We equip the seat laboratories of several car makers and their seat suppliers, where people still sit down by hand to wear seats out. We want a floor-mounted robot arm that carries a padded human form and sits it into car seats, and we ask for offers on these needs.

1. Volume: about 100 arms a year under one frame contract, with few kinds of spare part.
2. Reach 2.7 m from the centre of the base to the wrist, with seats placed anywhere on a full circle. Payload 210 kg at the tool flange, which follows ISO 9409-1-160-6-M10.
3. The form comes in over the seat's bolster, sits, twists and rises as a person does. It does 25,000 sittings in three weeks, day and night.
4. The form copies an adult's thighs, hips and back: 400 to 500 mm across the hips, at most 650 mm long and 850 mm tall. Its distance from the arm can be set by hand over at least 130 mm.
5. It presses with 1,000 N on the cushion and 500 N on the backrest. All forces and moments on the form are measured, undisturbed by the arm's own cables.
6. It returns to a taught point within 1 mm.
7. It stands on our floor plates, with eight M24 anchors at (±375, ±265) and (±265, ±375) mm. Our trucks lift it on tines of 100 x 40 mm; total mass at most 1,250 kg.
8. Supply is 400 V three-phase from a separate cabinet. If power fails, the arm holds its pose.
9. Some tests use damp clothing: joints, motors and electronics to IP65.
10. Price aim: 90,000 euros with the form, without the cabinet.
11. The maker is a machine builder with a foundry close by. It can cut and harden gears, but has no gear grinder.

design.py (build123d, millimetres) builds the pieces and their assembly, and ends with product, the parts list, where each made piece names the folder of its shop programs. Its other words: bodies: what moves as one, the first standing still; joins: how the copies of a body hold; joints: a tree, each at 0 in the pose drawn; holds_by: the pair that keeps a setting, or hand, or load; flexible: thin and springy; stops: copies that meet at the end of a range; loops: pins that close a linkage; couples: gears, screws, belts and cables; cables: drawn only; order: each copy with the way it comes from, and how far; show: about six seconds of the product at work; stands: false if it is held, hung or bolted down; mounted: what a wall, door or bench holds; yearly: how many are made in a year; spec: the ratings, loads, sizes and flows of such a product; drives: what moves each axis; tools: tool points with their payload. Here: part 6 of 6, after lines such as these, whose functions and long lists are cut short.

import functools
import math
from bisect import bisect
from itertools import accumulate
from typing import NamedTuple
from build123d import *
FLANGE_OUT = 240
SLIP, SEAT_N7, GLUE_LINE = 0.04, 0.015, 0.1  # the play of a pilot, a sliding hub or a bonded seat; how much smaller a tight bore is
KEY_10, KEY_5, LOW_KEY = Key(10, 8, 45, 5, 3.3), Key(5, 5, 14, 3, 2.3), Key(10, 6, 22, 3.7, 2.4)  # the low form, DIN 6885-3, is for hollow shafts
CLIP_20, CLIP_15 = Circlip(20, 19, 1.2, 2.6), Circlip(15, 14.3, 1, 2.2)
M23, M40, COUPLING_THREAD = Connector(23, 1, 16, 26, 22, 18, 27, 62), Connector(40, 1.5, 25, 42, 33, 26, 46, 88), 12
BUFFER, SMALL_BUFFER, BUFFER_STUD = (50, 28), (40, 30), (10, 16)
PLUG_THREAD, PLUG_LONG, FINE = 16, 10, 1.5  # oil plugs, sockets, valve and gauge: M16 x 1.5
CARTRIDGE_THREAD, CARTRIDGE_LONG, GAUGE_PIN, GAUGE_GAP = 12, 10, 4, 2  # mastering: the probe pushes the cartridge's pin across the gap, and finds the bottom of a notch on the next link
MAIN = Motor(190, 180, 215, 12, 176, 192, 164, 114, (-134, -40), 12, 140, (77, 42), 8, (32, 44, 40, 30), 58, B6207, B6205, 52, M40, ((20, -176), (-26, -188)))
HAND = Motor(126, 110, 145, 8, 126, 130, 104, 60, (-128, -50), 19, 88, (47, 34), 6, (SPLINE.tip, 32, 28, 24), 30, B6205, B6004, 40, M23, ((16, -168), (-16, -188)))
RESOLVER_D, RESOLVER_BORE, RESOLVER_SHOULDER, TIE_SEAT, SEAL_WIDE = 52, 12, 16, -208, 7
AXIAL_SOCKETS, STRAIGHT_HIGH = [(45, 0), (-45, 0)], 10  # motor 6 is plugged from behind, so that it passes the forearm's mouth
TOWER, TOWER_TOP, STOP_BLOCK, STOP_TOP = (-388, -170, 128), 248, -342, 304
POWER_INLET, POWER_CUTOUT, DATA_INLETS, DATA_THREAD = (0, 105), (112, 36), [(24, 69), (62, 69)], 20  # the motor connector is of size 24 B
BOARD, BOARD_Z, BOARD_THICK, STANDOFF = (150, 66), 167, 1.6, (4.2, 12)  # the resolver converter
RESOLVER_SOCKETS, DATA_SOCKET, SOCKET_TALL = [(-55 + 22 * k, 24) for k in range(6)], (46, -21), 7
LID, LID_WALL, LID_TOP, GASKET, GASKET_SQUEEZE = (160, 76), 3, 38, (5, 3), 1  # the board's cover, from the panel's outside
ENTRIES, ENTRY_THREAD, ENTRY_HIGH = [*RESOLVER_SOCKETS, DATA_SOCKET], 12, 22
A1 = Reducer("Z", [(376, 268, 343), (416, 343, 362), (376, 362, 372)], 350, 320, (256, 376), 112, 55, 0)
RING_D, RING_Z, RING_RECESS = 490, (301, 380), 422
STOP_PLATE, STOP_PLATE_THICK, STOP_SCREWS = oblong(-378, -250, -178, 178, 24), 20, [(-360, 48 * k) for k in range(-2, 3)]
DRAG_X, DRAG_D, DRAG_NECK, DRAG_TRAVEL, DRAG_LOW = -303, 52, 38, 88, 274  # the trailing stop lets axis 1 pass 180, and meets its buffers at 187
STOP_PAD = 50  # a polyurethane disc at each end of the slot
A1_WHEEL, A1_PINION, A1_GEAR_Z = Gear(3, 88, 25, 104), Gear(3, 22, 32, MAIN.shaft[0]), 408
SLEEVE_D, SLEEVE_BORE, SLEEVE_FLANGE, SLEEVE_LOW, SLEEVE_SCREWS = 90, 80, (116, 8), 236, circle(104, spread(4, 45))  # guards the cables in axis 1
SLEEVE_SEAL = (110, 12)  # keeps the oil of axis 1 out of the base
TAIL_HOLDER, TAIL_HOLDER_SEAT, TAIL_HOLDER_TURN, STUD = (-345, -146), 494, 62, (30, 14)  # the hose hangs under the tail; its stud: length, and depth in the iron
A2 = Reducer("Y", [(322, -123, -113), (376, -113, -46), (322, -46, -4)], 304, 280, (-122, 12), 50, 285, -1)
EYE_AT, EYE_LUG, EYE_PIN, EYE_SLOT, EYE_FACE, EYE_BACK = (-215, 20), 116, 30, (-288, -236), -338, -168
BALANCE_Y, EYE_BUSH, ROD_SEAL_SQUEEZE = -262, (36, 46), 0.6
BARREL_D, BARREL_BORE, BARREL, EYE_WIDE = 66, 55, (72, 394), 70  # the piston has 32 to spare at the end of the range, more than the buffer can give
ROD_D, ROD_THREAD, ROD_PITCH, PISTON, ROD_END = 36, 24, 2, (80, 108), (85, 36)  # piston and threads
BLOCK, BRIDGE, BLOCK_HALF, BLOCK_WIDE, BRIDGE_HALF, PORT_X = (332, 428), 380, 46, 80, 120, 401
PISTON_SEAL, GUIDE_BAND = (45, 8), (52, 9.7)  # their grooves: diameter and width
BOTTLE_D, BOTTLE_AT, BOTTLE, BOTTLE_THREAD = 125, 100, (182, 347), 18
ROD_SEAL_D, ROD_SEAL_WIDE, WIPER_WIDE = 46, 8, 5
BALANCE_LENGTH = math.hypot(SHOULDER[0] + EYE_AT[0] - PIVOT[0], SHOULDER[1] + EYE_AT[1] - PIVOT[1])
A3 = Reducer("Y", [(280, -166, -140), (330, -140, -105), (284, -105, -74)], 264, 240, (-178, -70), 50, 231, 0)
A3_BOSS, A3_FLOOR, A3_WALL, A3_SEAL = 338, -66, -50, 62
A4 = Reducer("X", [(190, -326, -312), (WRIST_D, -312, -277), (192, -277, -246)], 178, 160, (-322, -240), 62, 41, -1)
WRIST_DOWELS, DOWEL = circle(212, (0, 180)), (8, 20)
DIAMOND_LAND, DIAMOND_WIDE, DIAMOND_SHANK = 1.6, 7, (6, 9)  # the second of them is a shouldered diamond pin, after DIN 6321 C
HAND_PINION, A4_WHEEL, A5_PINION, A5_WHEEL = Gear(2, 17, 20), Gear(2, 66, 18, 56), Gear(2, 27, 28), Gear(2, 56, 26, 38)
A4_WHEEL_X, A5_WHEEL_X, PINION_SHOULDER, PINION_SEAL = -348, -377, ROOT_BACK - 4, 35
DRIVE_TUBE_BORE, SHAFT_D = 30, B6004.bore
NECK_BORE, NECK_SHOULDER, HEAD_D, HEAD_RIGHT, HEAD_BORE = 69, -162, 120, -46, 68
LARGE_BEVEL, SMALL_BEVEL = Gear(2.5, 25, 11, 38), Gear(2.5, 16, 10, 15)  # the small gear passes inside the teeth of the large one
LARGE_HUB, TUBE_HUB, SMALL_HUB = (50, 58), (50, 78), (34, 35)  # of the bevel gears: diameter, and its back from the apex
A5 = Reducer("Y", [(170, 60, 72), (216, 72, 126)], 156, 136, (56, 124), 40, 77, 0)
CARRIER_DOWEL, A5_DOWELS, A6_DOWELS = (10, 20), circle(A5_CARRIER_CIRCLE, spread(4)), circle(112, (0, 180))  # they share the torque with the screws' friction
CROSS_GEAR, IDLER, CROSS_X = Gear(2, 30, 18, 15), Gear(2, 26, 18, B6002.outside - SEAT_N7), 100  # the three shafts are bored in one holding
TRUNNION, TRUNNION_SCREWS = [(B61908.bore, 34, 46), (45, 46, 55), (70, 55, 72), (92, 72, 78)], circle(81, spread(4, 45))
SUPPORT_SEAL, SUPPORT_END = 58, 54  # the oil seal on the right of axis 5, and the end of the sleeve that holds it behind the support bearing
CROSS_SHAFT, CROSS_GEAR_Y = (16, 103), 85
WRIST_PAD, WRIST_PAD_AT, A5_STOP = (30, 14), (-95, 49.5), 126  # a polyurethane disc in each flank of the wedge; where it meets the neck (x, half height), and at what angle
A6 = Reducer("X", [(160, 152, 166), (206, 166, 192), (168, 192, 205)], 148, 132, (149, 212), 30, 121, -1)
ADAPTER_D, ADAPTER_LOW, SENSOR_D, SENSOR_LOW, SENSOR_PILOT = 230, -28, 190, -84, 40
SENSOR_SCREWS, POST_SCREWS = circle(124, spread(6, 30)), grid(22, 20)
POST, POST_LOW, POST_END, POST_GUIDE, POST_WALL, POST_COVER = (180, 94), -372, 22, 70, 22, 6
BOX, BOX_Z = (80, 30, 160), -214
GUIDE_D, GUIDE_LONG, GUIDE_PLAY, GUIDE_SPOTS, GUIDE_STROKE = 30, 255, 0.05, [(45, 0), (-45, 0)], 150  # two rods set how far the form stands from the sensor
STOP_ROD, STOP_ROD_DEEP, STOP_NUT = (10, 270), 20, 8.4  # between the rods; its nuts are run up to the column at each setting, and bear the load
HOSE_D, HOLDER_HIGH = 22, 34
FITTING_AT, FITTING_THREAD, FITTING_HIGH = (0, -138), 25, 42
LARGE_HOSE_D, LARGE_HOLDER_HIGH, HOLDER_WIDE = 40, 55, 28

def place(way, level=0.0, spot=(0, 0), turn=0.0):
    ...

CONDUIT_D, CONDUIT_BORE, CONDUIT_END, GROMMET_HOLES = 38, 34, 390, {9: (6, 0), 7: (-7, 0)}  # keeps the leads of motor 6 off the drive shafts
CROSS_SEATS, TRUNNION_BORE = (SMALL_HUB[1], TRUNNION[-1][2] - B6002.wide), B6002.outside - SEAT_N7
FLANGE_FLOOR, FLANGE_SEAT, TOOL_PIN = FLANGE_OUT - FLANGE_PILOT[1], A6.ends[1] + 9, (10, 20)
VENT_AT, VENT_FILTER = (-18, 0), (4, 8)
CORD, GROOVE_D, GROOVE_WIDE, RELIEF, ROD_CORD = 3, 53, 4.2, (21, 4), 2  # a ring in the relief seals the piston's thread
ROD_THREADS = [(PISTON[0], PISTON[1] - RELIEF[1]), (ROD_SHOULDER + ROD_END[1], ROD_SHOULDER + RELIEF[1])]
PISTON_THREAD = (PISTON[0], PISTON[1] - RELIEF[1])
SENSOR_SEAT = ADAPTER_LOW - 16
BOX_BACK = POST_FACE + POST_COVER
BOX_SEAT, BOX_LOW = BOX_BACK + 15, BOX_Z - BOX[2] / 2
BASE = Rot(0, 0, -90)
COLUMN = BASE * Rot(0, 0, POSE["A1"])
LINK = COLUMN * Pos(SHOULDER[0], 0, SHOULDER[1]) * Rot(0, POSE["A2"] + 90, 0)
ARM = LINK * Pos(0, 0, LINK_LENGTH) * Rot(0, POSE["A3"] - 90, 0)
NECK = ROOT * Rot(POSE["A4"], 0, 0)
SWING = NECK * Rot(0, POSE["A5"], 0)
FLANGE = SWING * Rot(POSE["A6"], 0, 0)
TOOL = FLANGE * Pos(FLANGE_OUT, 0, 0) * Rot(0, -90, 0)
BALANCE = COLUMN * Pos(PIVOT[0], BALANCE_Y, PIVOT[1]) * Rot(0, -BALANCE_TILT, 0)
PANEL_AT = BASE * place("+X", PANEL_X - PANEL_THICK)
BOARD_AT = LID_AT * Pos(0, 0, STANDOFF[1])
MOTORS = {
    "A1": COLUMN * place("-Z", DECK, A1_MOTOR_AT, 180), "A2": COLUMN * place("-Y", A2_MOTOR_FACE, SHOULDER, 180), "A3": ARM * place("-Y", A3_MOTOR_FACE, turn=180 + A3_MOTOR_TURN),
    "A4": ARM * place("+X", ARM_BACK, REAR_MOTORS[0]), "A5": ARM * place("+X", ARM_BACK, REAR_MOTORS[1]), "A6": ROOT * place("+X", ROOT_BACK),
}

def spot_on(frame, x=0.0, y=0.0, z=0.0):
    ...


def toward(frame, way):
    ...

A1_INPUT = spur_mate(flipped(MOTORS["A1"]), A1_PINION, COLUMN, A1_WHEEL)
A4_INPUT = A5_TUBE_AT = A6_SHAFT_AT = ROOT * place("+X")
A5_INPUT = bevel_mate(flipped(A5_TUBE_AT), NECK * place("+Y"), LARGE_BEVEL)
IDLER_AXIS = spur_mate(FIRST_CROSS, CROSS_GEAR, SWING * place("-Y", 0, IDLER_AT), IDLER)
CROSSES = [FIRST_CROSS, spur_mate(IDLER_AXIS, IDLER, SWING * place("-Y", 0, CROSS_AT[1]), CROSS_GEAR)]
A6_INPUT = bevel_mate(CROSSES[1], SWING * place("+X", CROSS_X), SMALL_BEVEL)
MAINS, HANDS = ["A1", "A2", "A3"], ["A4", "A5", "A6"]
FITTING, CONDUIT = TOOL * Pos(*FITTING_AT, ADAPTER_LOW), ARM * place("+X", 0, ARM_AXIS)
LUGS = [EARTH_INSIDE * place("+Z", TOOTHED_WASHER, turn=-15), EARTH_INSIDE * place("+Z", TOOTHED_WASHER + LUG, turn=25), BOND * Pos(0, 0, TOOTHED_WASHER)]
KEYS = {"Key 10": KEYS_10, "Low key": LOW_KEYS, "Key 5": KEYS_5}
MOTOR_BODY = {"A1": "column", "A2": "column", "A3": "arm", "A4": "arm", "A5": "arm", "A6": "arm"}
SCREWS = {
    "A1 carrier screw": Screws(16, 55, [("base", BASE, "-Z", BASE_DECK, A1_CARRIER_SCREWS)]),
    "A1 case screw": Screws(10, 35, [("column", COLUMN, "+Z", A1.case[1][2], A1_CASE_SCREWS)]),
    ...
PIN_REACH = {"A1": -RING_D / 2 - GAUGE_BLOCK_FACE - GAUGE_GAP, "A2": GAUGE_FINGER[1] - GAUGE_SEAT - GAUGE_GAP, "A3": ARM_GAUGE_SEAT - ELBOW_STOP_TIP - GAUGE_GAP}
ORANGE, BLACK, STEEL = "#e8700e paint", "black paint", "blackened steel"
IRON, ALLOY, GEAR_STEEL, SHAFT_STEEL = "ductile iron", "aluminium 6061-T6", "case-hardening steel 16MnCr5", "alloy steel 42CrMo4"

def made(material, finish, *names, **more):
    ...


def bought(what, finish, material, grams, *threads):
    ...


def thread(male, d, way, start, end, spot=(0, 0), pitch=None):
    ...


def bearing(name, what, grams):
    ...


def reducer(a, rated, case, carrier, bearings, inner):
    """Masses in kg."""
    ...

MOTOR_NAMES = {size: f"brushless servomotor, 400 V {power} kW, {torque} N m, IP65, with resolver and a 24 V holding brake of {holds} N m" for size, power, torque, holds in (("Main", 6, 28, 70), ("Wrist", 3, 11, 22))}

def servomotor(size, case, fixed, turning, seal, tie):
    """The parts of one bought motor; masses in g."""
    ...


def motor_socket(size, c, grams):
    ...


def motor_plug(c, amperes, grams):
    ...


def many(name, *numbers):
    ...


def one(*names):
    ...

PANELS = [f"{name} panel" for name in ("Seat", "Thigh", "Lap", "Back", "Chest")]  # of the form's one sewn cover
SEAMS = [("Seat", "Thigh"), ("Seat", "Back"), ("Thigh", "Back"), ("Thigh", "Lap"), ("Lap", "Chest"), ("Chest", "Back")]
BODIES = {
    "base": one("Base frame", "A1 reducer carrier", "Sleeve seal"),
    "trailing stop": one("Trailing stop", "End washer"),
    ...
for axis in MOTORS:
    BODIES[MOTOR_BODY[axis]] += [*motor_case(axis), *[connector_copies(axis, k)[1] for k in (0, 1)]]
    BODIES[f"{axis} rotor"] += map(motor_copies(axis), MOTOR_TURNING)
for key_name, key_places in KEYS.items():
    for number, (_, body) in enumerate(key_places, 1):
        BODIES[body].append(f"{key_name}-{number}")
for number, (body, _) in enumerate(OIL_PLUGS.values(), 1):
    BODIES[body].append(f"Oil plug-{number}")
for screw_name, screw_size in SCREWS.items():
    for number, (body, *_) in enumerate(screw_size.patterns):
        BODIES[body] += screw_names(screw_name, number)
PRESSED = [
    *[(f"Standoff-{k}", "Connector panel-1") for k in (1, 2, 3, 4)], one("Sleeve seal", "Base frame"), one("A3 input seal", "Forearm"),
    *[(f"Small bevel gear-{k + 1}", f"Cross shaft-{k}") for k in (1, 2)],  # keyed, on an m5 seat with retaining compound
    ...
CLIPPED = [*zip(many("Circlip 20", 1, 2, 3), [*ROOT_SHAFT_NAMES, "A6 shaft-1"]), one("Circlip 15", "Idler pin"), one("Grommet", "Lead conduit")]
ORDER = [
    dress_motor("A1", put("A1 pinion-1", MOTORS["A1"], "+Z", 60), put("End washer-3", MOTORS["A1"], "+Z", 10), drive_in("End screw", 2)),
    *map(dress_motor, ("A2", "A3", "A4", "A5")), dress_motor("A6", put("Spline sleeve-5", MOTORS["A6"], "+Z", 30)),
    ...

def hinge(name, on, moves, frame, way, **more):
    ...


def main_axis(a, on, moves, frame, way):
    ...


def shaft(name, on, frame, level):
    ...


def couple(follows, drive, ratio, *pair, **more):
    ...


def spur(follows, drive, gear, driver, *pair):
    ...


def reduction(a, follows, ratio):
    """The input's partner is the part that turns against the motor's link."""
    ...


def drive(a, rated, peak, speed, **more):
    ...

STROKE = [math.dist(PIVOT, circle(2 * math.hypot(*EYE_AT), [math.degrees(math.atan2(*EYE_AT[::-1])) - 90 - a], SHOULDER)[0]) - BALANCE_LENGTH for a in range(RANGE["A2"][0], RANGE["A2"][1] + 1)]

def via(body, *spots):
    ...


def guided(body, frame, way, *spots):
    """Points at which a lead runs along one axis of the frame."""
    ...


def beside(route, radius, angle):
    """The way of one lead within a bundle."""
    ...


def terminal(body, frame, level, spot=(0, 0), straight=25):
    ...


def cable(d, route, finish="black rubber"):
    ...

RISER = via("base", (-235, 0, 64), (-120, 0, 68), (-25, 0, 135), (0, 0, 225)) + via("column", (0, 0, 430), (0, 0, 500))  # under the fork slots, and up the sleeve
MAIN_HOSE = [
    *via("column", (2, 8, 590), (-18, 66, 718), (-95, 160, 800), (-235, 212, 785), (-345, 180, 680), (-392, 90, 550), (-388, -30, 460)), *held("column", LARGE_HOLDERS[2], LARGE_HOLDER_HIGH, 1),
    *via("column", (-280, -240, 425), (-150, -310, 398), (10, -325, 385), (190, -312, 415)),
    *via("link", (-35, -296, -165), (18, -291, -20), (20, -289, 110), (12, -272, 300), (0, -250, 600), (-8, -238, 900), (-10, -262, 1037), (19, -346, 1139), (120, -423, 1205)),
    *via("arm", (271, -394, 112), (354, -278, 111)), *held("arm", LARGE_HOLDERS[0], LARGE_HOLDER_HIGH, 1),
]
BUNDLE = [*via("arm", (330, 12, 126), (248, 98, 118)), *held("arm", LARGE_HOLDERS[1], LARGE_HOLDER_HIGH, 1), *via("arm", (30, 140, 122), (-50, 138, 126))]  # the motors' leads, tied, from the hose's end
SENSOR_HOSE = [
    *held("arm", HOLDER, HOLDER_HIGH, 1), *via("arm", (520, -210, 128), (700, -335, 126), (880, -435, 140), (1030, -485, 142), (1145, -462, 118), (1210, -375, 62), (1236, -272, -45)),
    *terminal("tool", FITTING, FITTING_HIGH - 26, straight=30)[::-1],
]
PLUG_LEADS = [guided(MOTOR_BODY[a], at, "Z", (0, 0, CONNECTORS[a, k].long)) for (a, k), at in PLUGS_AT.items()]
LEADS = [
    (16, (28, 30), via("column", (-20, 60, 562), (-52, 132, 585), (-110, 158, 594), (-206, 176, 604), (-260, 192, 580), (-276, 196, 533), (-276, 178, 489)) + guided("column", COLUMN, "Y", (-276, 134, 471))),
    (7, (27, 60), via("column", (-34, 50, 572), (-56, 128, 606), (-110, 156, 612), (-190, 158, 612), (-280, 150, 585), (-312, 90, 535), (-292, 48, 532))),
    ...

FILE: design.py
def from_lug(k):
    return guided("base", LUGS[k], "X", (27, 0, 4))


CONTACTS = [(POWER_INLET[0] + u, POWER_INLET[1]) for u in (36, 18, 0, -16, -27, -38)]
BOARD_LEADS = [terminal("base", BOARD_AT, BOARD_THICK + SOCKET_TALL, at, 40) for at in ENTRIES]  # straight off the board through the glands
SOURCES = [end for contact, lead, (u, _) in zip(CONTACTS, BOARD_LEADS, RESOLVER_SOCKETS) for end in (terminal("base", PANEL_AT, 16, contact), lead + via("base", (-295, u, 162), (-287, 0.8 * u, 104)))]
BOX_GLANDS = [terminal("tool", TOOL * place("-Z", 0, (x, BOX_BACK + BOX[1] / 2)), 16 - BOX_LOW, straight=6) for x in (-15, 15)]
CABLES = [
    *[cable(d, [*source, *beside(RISER + (MAIN_HOSE + BUNDLE) * (k > 3), *lay), *own, *plug], "#d8d4c4 rubber" if k // 2 == 2 else "black rubber")
      for k, ((d, lay, own), source, plug) in enumerate(zip(LEADS, SOURCES, PLUG_LEADS))],
    cable(LARGE_HOSE_D, MAIN_HOSE), cable(HOSE_D, SENSOR_HOSE, "dark grey rubber"),
    cable(4.5, [*terminal("base", PANEL_AT, 16, DATA_INLETS[0], 34), *via("base", (-296, 50, 108)), *BOARD_LEADS[-1][::-1]]),
    cable(7, [*from_lug(0), *via("base", (-350, 7, 57), (-310, 22, 52), (-235, 52, 56), (-130, 62, 72), (-88, 66, 130), (-84, 62, 194)), *from_lug(2)], "#9bbf30 rubber"),
    cable(5, [*from_lug(1), *via("base", (-355, -2, 85), (-335, 15, 88), (-341, 42, 93)), *terminal("base", PANEL_AT, 16, (POWER_INLET[0] + 50, POWER_INLET[1] - 9), 6)[::-1]], "#9bbf30 rubber"),
    cable(6, [*terminal("base", PANEL_AT, 16, DATA_INLETS[1]), *beside(RISER + MAIN_HOSE, 13, 315), *via("arm", (364, -48, 124), (388, -40, 134), (402, -70, 134)), *SENSOR_HOSE,
              *terminal("tool", FITTING, -12, straight=-20), *via("tool", (20, -118, -150), (84, -72, -216), (112, -10, -256), (104, 50, -292), (78, 68, -322), (40, 68, -340)), *BOX_GLANDS[1][::-1]]),
    cable(6, [*BOX_GLANDS[0], *via("tool", (0, 74, -346), (44, 80, -350), (78, 80, -306), (96, 72, -210), (50, 141, -110), (18, 151, -58)), *terminal("tool", TOOL * place("+Y", 0, (0, SENSOR_SEAT - 6)), SENSOR_D / 2 + 18, straight=6)[::-1]]),
]

product = {
    "name": "Six-axis seat-testing robot, 210 kg, 2.7 m, with force sensor and seat form",
    "yearly": 100,  # an estimate: built to order for the laboratories of car and seat makers
    "pieces": {
        **made(IRON, BLACK, "Base frame"),
        **made(IRON, ORANGE, "Notched ring", "Rotating column", "Stop segment", "Link arm", "Wrist neck", "Swing housing"),
        **made("aluminium A356", ORANGE, "Forearm"),
        **made(ALLOY, ORANGE, "Wrist root", "Round cover", "Oval cover"),
        **made("structural steel S355", ORANGE, "Stop dog"),
        **made("structural steel S355", BLACK, "Stop plate", "Cylinder eye", "Cylinder barrel", "Valve block"),
        **made("mild steel S235", BLACK, "Connector panel", "Hose tray"),
        **made("steel C45", STEEL, "Trailing stop", "End washer", "Gauge block", "Trunnion", "Tool flange"),
        **made("structural steel S355", STEEL, "Drive shaft"),
        **made(SHAFT_STEEL, "steel", "Pivot pin", "Eye pin", "A5 tube", "A6 shaft", "Cross shaft", "Idler pin"),
        **made(GEAR_STEEL, "steel", "A1 centre gear", "A1 pinion", "A4 pinion shaft", "A4 wheel", "A5 pinion shaft", "A5 wheel", "Cross gear", "Idler", "Spline sleeve"),
        **made(SHAFT_STEEL, "chrome", "Piston rod", threads=[thread(True, ROD_THREAD, "Z", *ends, pitch=ROD_PITCH) for ends in ROD_THREADS]),
        **made("cast iron", "cast iron", "Piston", threads=[thread(False, ROD_THREAD, "Z", *PISTON_THREAD, pitch=ROD_PITCH)]),
        **made("cast iron", BLACK, "Cylinder gland"),
        **made(ALLOY, "dark grey aluminium", "Cable sleeve"),
        **made(ALLOY, "aluminium", "Lead conduit"),
        **made("PA12", BLACK, "Board cover"),
        **made(ALLOY, "aluminium", "Sensor adapter", "Tool column", "Foot block", "Column cover", "Seat plate", "Back plate"),
        **made("structural steel S355", "zinc steel", "Back stay", "Hose bracket"),
        **made("ABS", "grey plastic", "Seat shell", "Back shell"),
        **made("foam", "#d8cf9a foam", "Seat padding", "Back padding"),
        **made("fabric", "#ece2c6 fabric", *PANELS),
        **made("stainless steel 303", "stainless steel", "Guide rod"),
        **made("FR4", "green", "Resolver board"),
        **made("steel C45", STEEL, "Support sleeve"),
        **servomotor("Main", (1900, 2600, 2300, 1400), (8000, 1900, 130, 190, 85), (2100, 4500, 475, 45, 100, 45), 12, 85),
        **servomotor("Wrist", (800, 1900, 1100, 700), (3700, 700, 130, 85, 45), (950, 1300, 175, 45, 45, 25), 12, 46),
        **{f"Inner {part}": bought(MOTOR_NAMES["Wrist"], BLACK, "aluminium", grams) for part, grams in (("rear shield", 1100), ("motor cap", 700))},
        **reducer("A1", 5000, 20, 56, 1.6, 2.9), **reducer("A2", 7000, 23, 58, 1.3, 1.7), **reducer("A3", 5500, 13, 33, 0.9, 3.2),
        **reducer("A4", 1400, 6.5, 10, 0.4, 0.8), **reducer("A5", 1400, 7.5, 6.5, 0.3, 0.8), **reducer("A6", 1000, 4, 5.5, 0.2, 0.3),
        # The wrist's ball bearings are tight on both rings, and so have the larger clearance, C3.
        **bearing("Pinion bearing", "ball bearing 6004-2Z C3", 70), **bearing("Cross bearing", "ball bearing 6002 C3", 30), **bearing("Idler bearing", "ball bearing 6002 C3", 30),
        **bearing("Tube bearing", "ball bearing 6208 C3", 370), **bearing("Support bearing", "ball bearing 61908 C3", 120), **bearing("Pivot bearing", "spherical roller bearing 22208, sealed", 530),
        "Needle bearing": bought("needle bearing HK2016", "steel", "bearing steel 100Cr6", 16),
        "Thrust bearing": bought("needle thrust bearing AXK2035 between two washers AS2035", "steel", "bearing steel 100Cr6", 20), "Thrust washer": bought("thrust washer AS2035", "steel", "bearing steel 100Cr6", 5),
        **{f"Circlip {clip.shaft}": {**bought(f"circlip DIN 471 {clip.shaft} x {clip.thick}", STEEL, "spring steel", 1), "flexible": True} for clip in (CLIP_20, CLIP_15)},
        **{name: bought(f"mitre gear m {gear.module}, {gear.teeth} teeth, case-hardened and ground, bore {gear.bore}{hub}", "steel", "steel", grams)
           for name, gear, hub, grams in (("Large bevel gear", LARGE_BEVEL, "", 280), ("Tube bevel gear", LARGE_BEVEL, ", long hub", 410), ("Small bevel gear", SMALL_BEVEL, "", 105))},
        **{name: bought(f"parallel key DIN 6885 A {key.wide} x {key.high} x {key.long}", "steel", "steel C45", round(key.wide * key.high * key.long / 140)) for name, key in zip(KEYS, (KEY_10, LOW_KEY, KEY_5))},
        "Power socket": motor_socket("Main", M40, 260), "Resolver socket": motor_socket("Main", M23, 90), "Motor socket": motor_socket("Wrist", M23, 90),
        "Straight socket": bought(MOTOR_NAMES["Wrist"], "nickel", "zinc", 40, thread(True, M23.thread, "Z", STRAIGHT_HIGH, STRAIGHT_HIGH + COUPLING_THREAD, pitch=M23.pitch)),
        "Power plug": motor_plug(M40, 75, 330), "Motor plug": motor_plug(M23, 30, 110),
        "Motor connector": bought("modular heavy-duty connector, size 24 B, 690 V: 9 poles of 70 A, 9 of 25 A, 12 of 10 A, and earth", "grey paint", "aluminium", 520),
        "Data connector": bought("M23 panel socket, 17 poles", "nickel", "brass", 60, thread(True, DATA_THREAD, "Z", 0, 16, pitch=FINE)),
        "Connector nut": bought("lock nut M20 x 1.5", "nickel", "brass", 6, thread(False, DATA_THREAD, "Z", 0, 4, pitch=FINE)),
        "Cable gland": bought("cable gland M12 x 1.5, 3.5 to 7 mm, IP68", "grey plastic", "PA6", 4, thread(True, ENTRY_THREAD, "Z", 0, -8, pitch=FINE)),
        "Gland nut": bought("lock nut M12 x 1.5", "nickel", "brass", 2, thread(False, ENTRY_THREAD, "Z", 0, 3, pitch=FINE)),
        "Cover gasket": bought("self-adhesive closed-cell EPDM strip {} x {}".format(*GASKET), "black foam", "foam", 1),
        "Grommet": bought(f"slit grommet for a {CONDUIT_BORE} mm bore and two cables", "black rubber", "rubber EPDM", 16),
        "Holder stud": {"bought": f"ROD M8x{STUD[0]}"}, "Standoff": {"bought": f"STANDOFF M3x{STANDOFF[1]}"},
        "Earth nut": {"bought": "ISO4032 M8"}, "Earth washer": {"bought": "ISO7089 M8"}, "Toothed washer": bought("toothed washer DIN 6797 A 8.4", "zinc steel", "spring steel", 1),
        "Earth lug": bought("tinned crimp lug, 16 mm2, M8", "tin", "copper", 9),
        **{name: {"bought": "ISO2338 {}x{}".format(*size)} for name, size in (("Wrist dowel", DOWEL), ("Tool pin", TOOL_PIN))},
        "Carrier dowel": bought("slotted spring pin ISO 8752 {} x {}, heavy duty".format(*CARRIER_DOWEL), STEEL, "spring steel", 7),
        "Diamond pin": bought("shouldered diamond locating pin, hardened, head {:g} x {:g}, shank {} n6 x {}".format(DOWEL[0] - SLIP, DOWEL[1] / 2, *DIAMOND_SHANK), "steel", "steel", 4),
        "Stop pad": bought(f"polyurethane buffer disc {STOP_PAD} x {STOP_PLATE_THICK}, 90 Shore A", "#d9d2bd plastic", "polyurethane", 48),
        "Wrist stop pad": bought("polyurethane buffer disc {} x {}, 90 Shore A".format(*WRIST_PAD), "#d9d2bd plastic", "polyurethane", 12),
        **{f"{name} buffer": bought(f"stop buffer {d} x {high} on a steel plate with M10 stud", "#d9d2bd plastic", "polyurethane", grams, thread(True, BUFFER_STUD[0], "Z", 0, -BUFFER_STUD[1]))
           for name, (d, high), grams in (("Shoulder", BUFFER, 110), ("Elbow", SMALL_BUFFER, 75))},
        "Oil plug": bought("screw plug DIN 908 M16 x 1.5 with seal", "zinc steel", "steel", 25, thread(True, PLUG_THREAD, "Z", 0, -PLUG_LONG, pitch=FINE)),
        **{f"{a} gauge cartridge": bought(f"mastering gauge cartridge M12 with cap, pin {reach:g} long", "zinc steel", "steel", 32, thread(True, CARTRIDGE_THREAD, "Z", 0, -CARTRIDGE_LONG)) for a, reach in PIN_REACH.items()},
        "Pinion seal": bought(f"shaft seal {SHAFT_D} x {PINION_SEAL} x {SEAL_WIDE}", "black rubber", "rubber FKM", 8),
        "Support seal": bought(f"shaft seal {TRUNNION[1][0]} x {SUPPORT_SEAL} x {SEAL_WIDE}, with dust lip", "black rubber", "rubber FKM", 14),
        "A3 input seal": bought(f"shaft seal {A3.bore - 2} x {A3_SEAL} x {SEAL_WIDE}", "black rubber", "rubber FKM", 16),
        "Sleeve seal": bought("shaft seal {} x {} x {}".format(SLEEVE_D, *SLEEVE_SEAL), "black rubber", "rubber FKM", 55),
        "Rod seal": bought(f"rod seal {ROD_D} x {ROD_SEAL_D} x {ROD_SEAL_WIDE}, 400 bar", "black rubber", "rubber NBR", 6),
        "Rod wiper": bought(f"steel-cased wiper {ROD_D} x {ROD_SEAL_D} x {WIPER_WIDE}", "black rubber", "rubber NBR", 8),
        "Piston seal": bought(f"U-cup piston seal {BARREL_BORE} x {PISTON_SEAL[0]} x {PISTON_SEAL[1] - 1} with anti-extrusion ring, 400 bar", "black rubber", "rubber NBR", 6),
        "Guide band": {**bought(f"guide strip {GUIDE_BAND[1]} x {(BARREL_BORE - GUIDE_BAND[0]) / 2:g}, bronze-filled PTFE", "brown plastic", "PTFE", 6), "flexible": True},
        "Vent filter": bought("sintered bronze breather {} x {}".format(*VENT_FILTER), "bronze", "sintered bronze", 1),
        "O-ring": {"bought": f"ORING {GROOVE_D}x{CORD}"}, "Thread O-ring": {"bought": f"ORING {RELIEF[0]}x{ROD_CORD}"},  # NBR, 90 Shore
        "Accumulator": bought("diaphragm accumulator 0.75 l, 330 bar, nitrogen", BLACK, "steel", 4200, thread(True, BOTTLE_THREAD, "Z", BRIDGE, BRIDGE + 12, pitch=FINE)),
        "Pressure gauge": bought("pressure gauge 50 mm, 0 to 400 bar, rear port", "stainless steel", "steel", 150, thread(True, PLUG_THREAD, "Z", 0, -PLUG_LONG, pitch=FINE)),
        "Filling valve": bought("filling valve M16 x 1.5 with cap, and rupture disc for 330 bar", "zinc steel", "steel", 80, thread(True, PLUG_THREAD, "Z", 0, -PLUG_LONG, pitch=FINE)),
        "Rod end": bought(f"hydraulic rod end, bore {EYE_BUSH[0]}, M24 x 2", STEEL, "steel", 1400, thread(False, ROD_THREAD, "X", -ROD_END[0], ROD_END[1] + 3 - ROD_END[0], pitch=ROD_PITCH)),
        "Rod end bush": bought(f"self-lubricating bronze bush {EYE_PIN} x {EYE_BUSH[0]} x {EYE_BUSH[1]}, bore H7 when pressed in", "bronze", "phosphor bronze", 120),
        "Force sensor": bought("six-axis force and torque sensor, 3600 N 700 N m, 24 V", "stainless steel", "steel", 6400, *[thread(False, 10, "Z", SENSOR_LOW, SENSOR_LOW + 20, at) for at in POST_SCREWS]),
        "Sensor box": bought("force sensor interface box with display, 24 V 5 W", "light grey plastic", "PC", 450),
        "Hose holder": bought(f"hose holder for {HOSE_D} mm conduit", "black plastic", "PA6", 45, thread(False, 8, "Z", 0, 18)),
        "Hose fitting": bought(f"swivel fitting M25 x 1.5 for {HOSE_D} mm conduit, with strain relief", "black plastic", "PA6", 35, thread(True, FITTING_THREAD, "Z", 0, -12, pitch=FINE)),
        "Fitting nut": bought("lock nut M25 x 1.5", "nickel", "brass", 9, thread(False, FITTING_THREAD, "Z", 0, 4, pitch=FINE)),
        "Stop rod": {"bought": "ROD M{}x{}".format(*STOP_ROD)}, "Stop nut": {"bought": f"ISO4032 M{STOP_ROD[0]}"},
        "Large hose holder": bought(f"hose holder for {LARGE_HOSE_D} mm conduit", "black plastic", "PA6", 60, thread(False, 8, "Z", 0, 18)),
        **{name: {"bought": f"ISO4762 M{size.d}x{size.long}", "finish": "zinc steel"} for name, size in SCREWS.items()},
    },
    "bodies": BODIES,
    # All gears run in oil. The wrist is one room, shut by the seals of its pinions, of motor 6, of its three reducers and of the support; the bearings behind those seals are greased for life.
    # The flanges of reducers, motors, trunnions and covers, and the screws that reach into the oil, are closed with liquid sealant.
    "joins": [*[[*pair, "press"] for pair in PRESSED], *[[*pair, "snap"] for pair in CLIPPED],
              [*one("Cover gasket", "Connector panel"), "glue"], [*one("Lead conduit", "Forearm"), "glue"], *[[name, "Stop plate-1", "glue"] for name in many("Stop pad", 1, 2)],
              [*one("Support sleeve", "Wrist neck"), "glue"], *[[name, "Swing housing-1", "glue"] for name in many("Wrist stop pad", 1, 2)],
              [*one("Cylinder barrel", "Cylinder eye"), "weld"], [*one("Cylinder barrel", "Valve block"), "weld"],  # oil-tight MAG fillets
              *[[f"Spline sleeve-{k}", f"Drive shaft-{(k + 1) // 2}", "weld"] for k in (1, 2, 3, 4)],
              *[[f"{part} {layer}-1", f"{part} shell-1", "glue"] for part in ("Seat", "Back") for layer in ("plate", "padding")],
              [*one("Lap panel", "Seat padding"), "glue"], *[[*one(f"{a} panel", f"{b} panel"), "sew"] for a, b in SEAMS]],
    "joints": [
        # The ranges are the bare arm's; the controller keeps the form short of the arm and the floor.
        main_axis("A1", "base", "column", COLUMN * Pos(0, 0, RING_Z[0]), "Z"), main_axis("A2", "column", "link", LINK, "Y"), main_axis("A3", "link", "arm", ARM, "Y"),
        main_axis("A4", "arm", "neck", NECK, "X"), main_axis("A5", "neck", "swing", SWING, "Y"), main_axis("A6", "swing", "tool", FLANGE * Pos(FLANGE_OUT, 0, 0), "X"),
        *[shaft(f"{a} rotor", MOTOR_BODY[a], MOTORS[a], (MAIN if a in MAINS else HAND).stack[1]) for a in MOTORS],
        shaft("A1 input", "column", A1_INPUT, A1_GEAR_Z), shaft("A4 input", "arm", A4_INPUT, A4_WHEEL_X), shaft("A5 tube", "neck", A5_TUBE_AT, NECK_SHOULDER), shaft("A5 input", "neck", A5_INPUT, A5.ends[0]),
        *[shaft(f"cross shaft {k}", "swing", at, CROSS_SEATS[0]) for k, at in enumerate(CROSSES, 1)], shaft("idler", "swing", IDLER_AXIS, CROSS_GEAR_Y), shaft("A6 input", "swing", A6_INPUT, SMALL_HUB[1]),
        # The accumulators hold nitrogen at 150 bar, and oil is filled in to 170 with the link upright. With the link at -5 the pressure is 230 bar (260 after a quick move),
        # and the rod carries 6,400 of the 11,300 N m that weight and payload ask of axis 2.
        hinge("cylinder", "column", "cylinder", BALANCE, "Y"),
        {"name": "rod", "type": "slide", "on": "cylinder", "moves": "rod", "at": spot_on(BALANCE, PISTON[1]), "axis": toward(BALANCE, "X"), "range": [min(STROKE), max(STROKE)]},
        {"name": "guide rods", "type": "slide", "on": "tool", "moves": "form", "at": spot_on(TOOL, *GUIDE_SPOTS[0], POST_LOW), "axis": toward(TOOL, "-Z"), "range": [0, GUIDE_STROKE], "holds_by": one("Clamp screw", "Guide rod")},
        {"name": "trailing stop", "type": "slide", "on": "base", "moves": "trailing stop", "at": spot_on(BASE, DRAG_X, 0, STOP_TOP), "axis": toward(BASE, "Y"), "range": [-DRAG_TRAVEL, DRAG_TRAVEL],
         "holds_by": "load"},  # it stays where the dog has pushed it; its buffers stop axis 1 at hand speed, and the controller's limits do so at full speed
    ],
    "loops": [{"between": ["rod", "link"], "at": spot_on(BALANCE, BALANCE_LENGTH), "axis": toward(BALANCE, "Y")}],
    "stops": [{"joint": "trailing stop", "at": side * DRAG_TRAVEL, "between": ["Trailing stop-1", name]} for side, name in zip((-1, 1), many("Stop pad", 1, 2))]
             + [{"joint": "guide rods", "at": at, "between": [name, "Tool column-1"]} for at, name in zip((0, GUIDE_STROKE), many("Stop nut", 1, 2))],
    # The ratios hold with the other wrist axes at rest. To keep them so, motor 5 also turns by -56/27 for each turn of axis 4, and motor 6 by 1 for each turn
    # of axis 4 and by -1 for each turn of axis 5; the controller adds these shares, and a couple has room for one driver only
    "couples": [
        reduction("A1", "A1 input", -A1.ratio), couple("A1 rotor", "A1 input", A1_WHEEL.teeth / A1_PINION.teeth, *one("A1 pinion", "A1 centre gear")),
        reduction("A2", "A2 rotor", A2.ratio), reduction("A3", "A3 rotor", A3.ratio),
        reduction("A4", "A4 input", A4.ratio), spur("A4 rotor", "A4 input", HAND_PINION, A4_WHEEL, *one("A4 pinion shaft", "A4 wheel")),
        reduction("A5", "A5 input", -A5.ratio), couple("A5 tube", "A5 input", 1, *one("Tube bevel gear", "Large bevel gear")), spur("A5 rotor", "A5 tube", A5_PINION, A5_WHEEL, *one("A5 pinion shaft", "A5 wheel")),
        reduction("A6", "A6 input", A6.ratio), couple("cross shaft 2", "A6 input", -1, *many("Small bevel gear", 3, 4)), spur("idler", "cross shaft 2", IDLER, CROSS_GEAR, "Idler-1", "Cross gear-2"),
        spur("cross shaft 1", "idler", CROSS_GEAR, IDLER, "Cross gear-1", "Idler-1"), couple("A6 rotor", "cross shaft 1", 1, *many("Small bevel gear", 1, 2)),
    ],
    # Main motors give 28 N m rated and 70 peak, wrist motors 11 and 28; the gearing passes about 85% of it.
    "drives": [drive("A1", 5000, 11000, 123), drive("A2", 6800, 14000, 97), drive("A3", 5500, 11000, 107), drive("A4", 1400, 3000, 179), drive("A5", 1400, 3000, 172, **{"with": "A4"}), drive("A6", 1000, 2200, 219, **{"with": "A4"})],
    "tools": [{"on": "Tool flange-1", "at": TOOL.position, "payload_kg": 210}],
    # Supply and control come from the cabinet, by the three connectors on the base's panel.
    #   Motors 1 to 3: 3 x 400 V, 21 A rated and 52 A for two seconds, each from its own inverter, which limits and guards it; 70 A poles, a 4 x 6 mm2 lead and an M40 plug of 75 A.
    #   Motors 4 to 6: 3 x 400 V, 8.5 A rated and 21 A peak, each from its own inverter; 25 A poles, a 4 x 1.5 mm2 lead and an M23 plug of 30 A.
    #   Brakes: 24 V, 1.2 A each, from the inverters' brake outputs, on a shielded pair within each power lead.
    #   Resolver board: 24 V, 0.2 A, fused on the board, and RS-485, from data connector 1. It makes 5 V, and excites and reads each resolver by a 3-pair lead.
    #   Force sensor: 24 V, 0.2 A, and its bus, from data connector 2 to the box on the tool column, and on to the sensor.
    #   Earth: 16 mm2 from the cabinet to the stud on the panel, and from there to the base's own screw and to the motor connector; each motor, and by it its link, is earthed by its power lead.
    #   Stop: the pendant's button and the guard's door switches, in two channels, and the controller's safety-rated limits have the motors brake the arm;
    #   only then, or after a set time if a motor fails to brake, are the inverters blocked and the 24 V taken from the brakes.
    "cables": CABLES,
    "order": ORDER,
    "show": [
        {"move": {"A1": -55, "A2": 14, "A3": -4, "A5": -10, "A6": 60}, "seconds": 1.4},
        {"move": {"A1": -70, "A2": 40, "A3": -6, "A4": 14, "A5": -34, "A6": 25}, "seconds": 1.3},
        {"move": {"A1": -74, "A2": 48, "A3": -8, "A4": 0, "A5": -34, "A6": -13}, "seconds": 0.8},
        {"move": {"A2": 46, "A3": -8, "A4": -10, "A5": -38, "A6": 12}, "seconds": 0.6},
        {"move": {"A1": 40, "A2": -22, "A3": 12, "A4": 0, "A5": 10, "A6": -60}, "seconds": 1.8},
        {"move": {"A1": 0, "A2": 0, "A3": 0, "A5": 0, "A6": 0}, "seconds": 0.9},
    ],
    "stands": False,
    "mounted": ["Base frame-1"],  # by eight M24 anchors, which belong to the floor
    "spec": {
        "grams": 1_100_000,
        "volts": 400,
        "ip": 65,  # of the joints, motors and board; the form, and the hollows of base and links, are open
        "loads": [{"on": "Seat shell-1", "newtons": 1000, "way": toward(TOOL, "+Z")}, {"on": "Back shell-1", "newtons": 500, "way": toward(TOOL, "-X")}, {"in": "Cylinder barrel-1", "bar": 260}],
    },
}
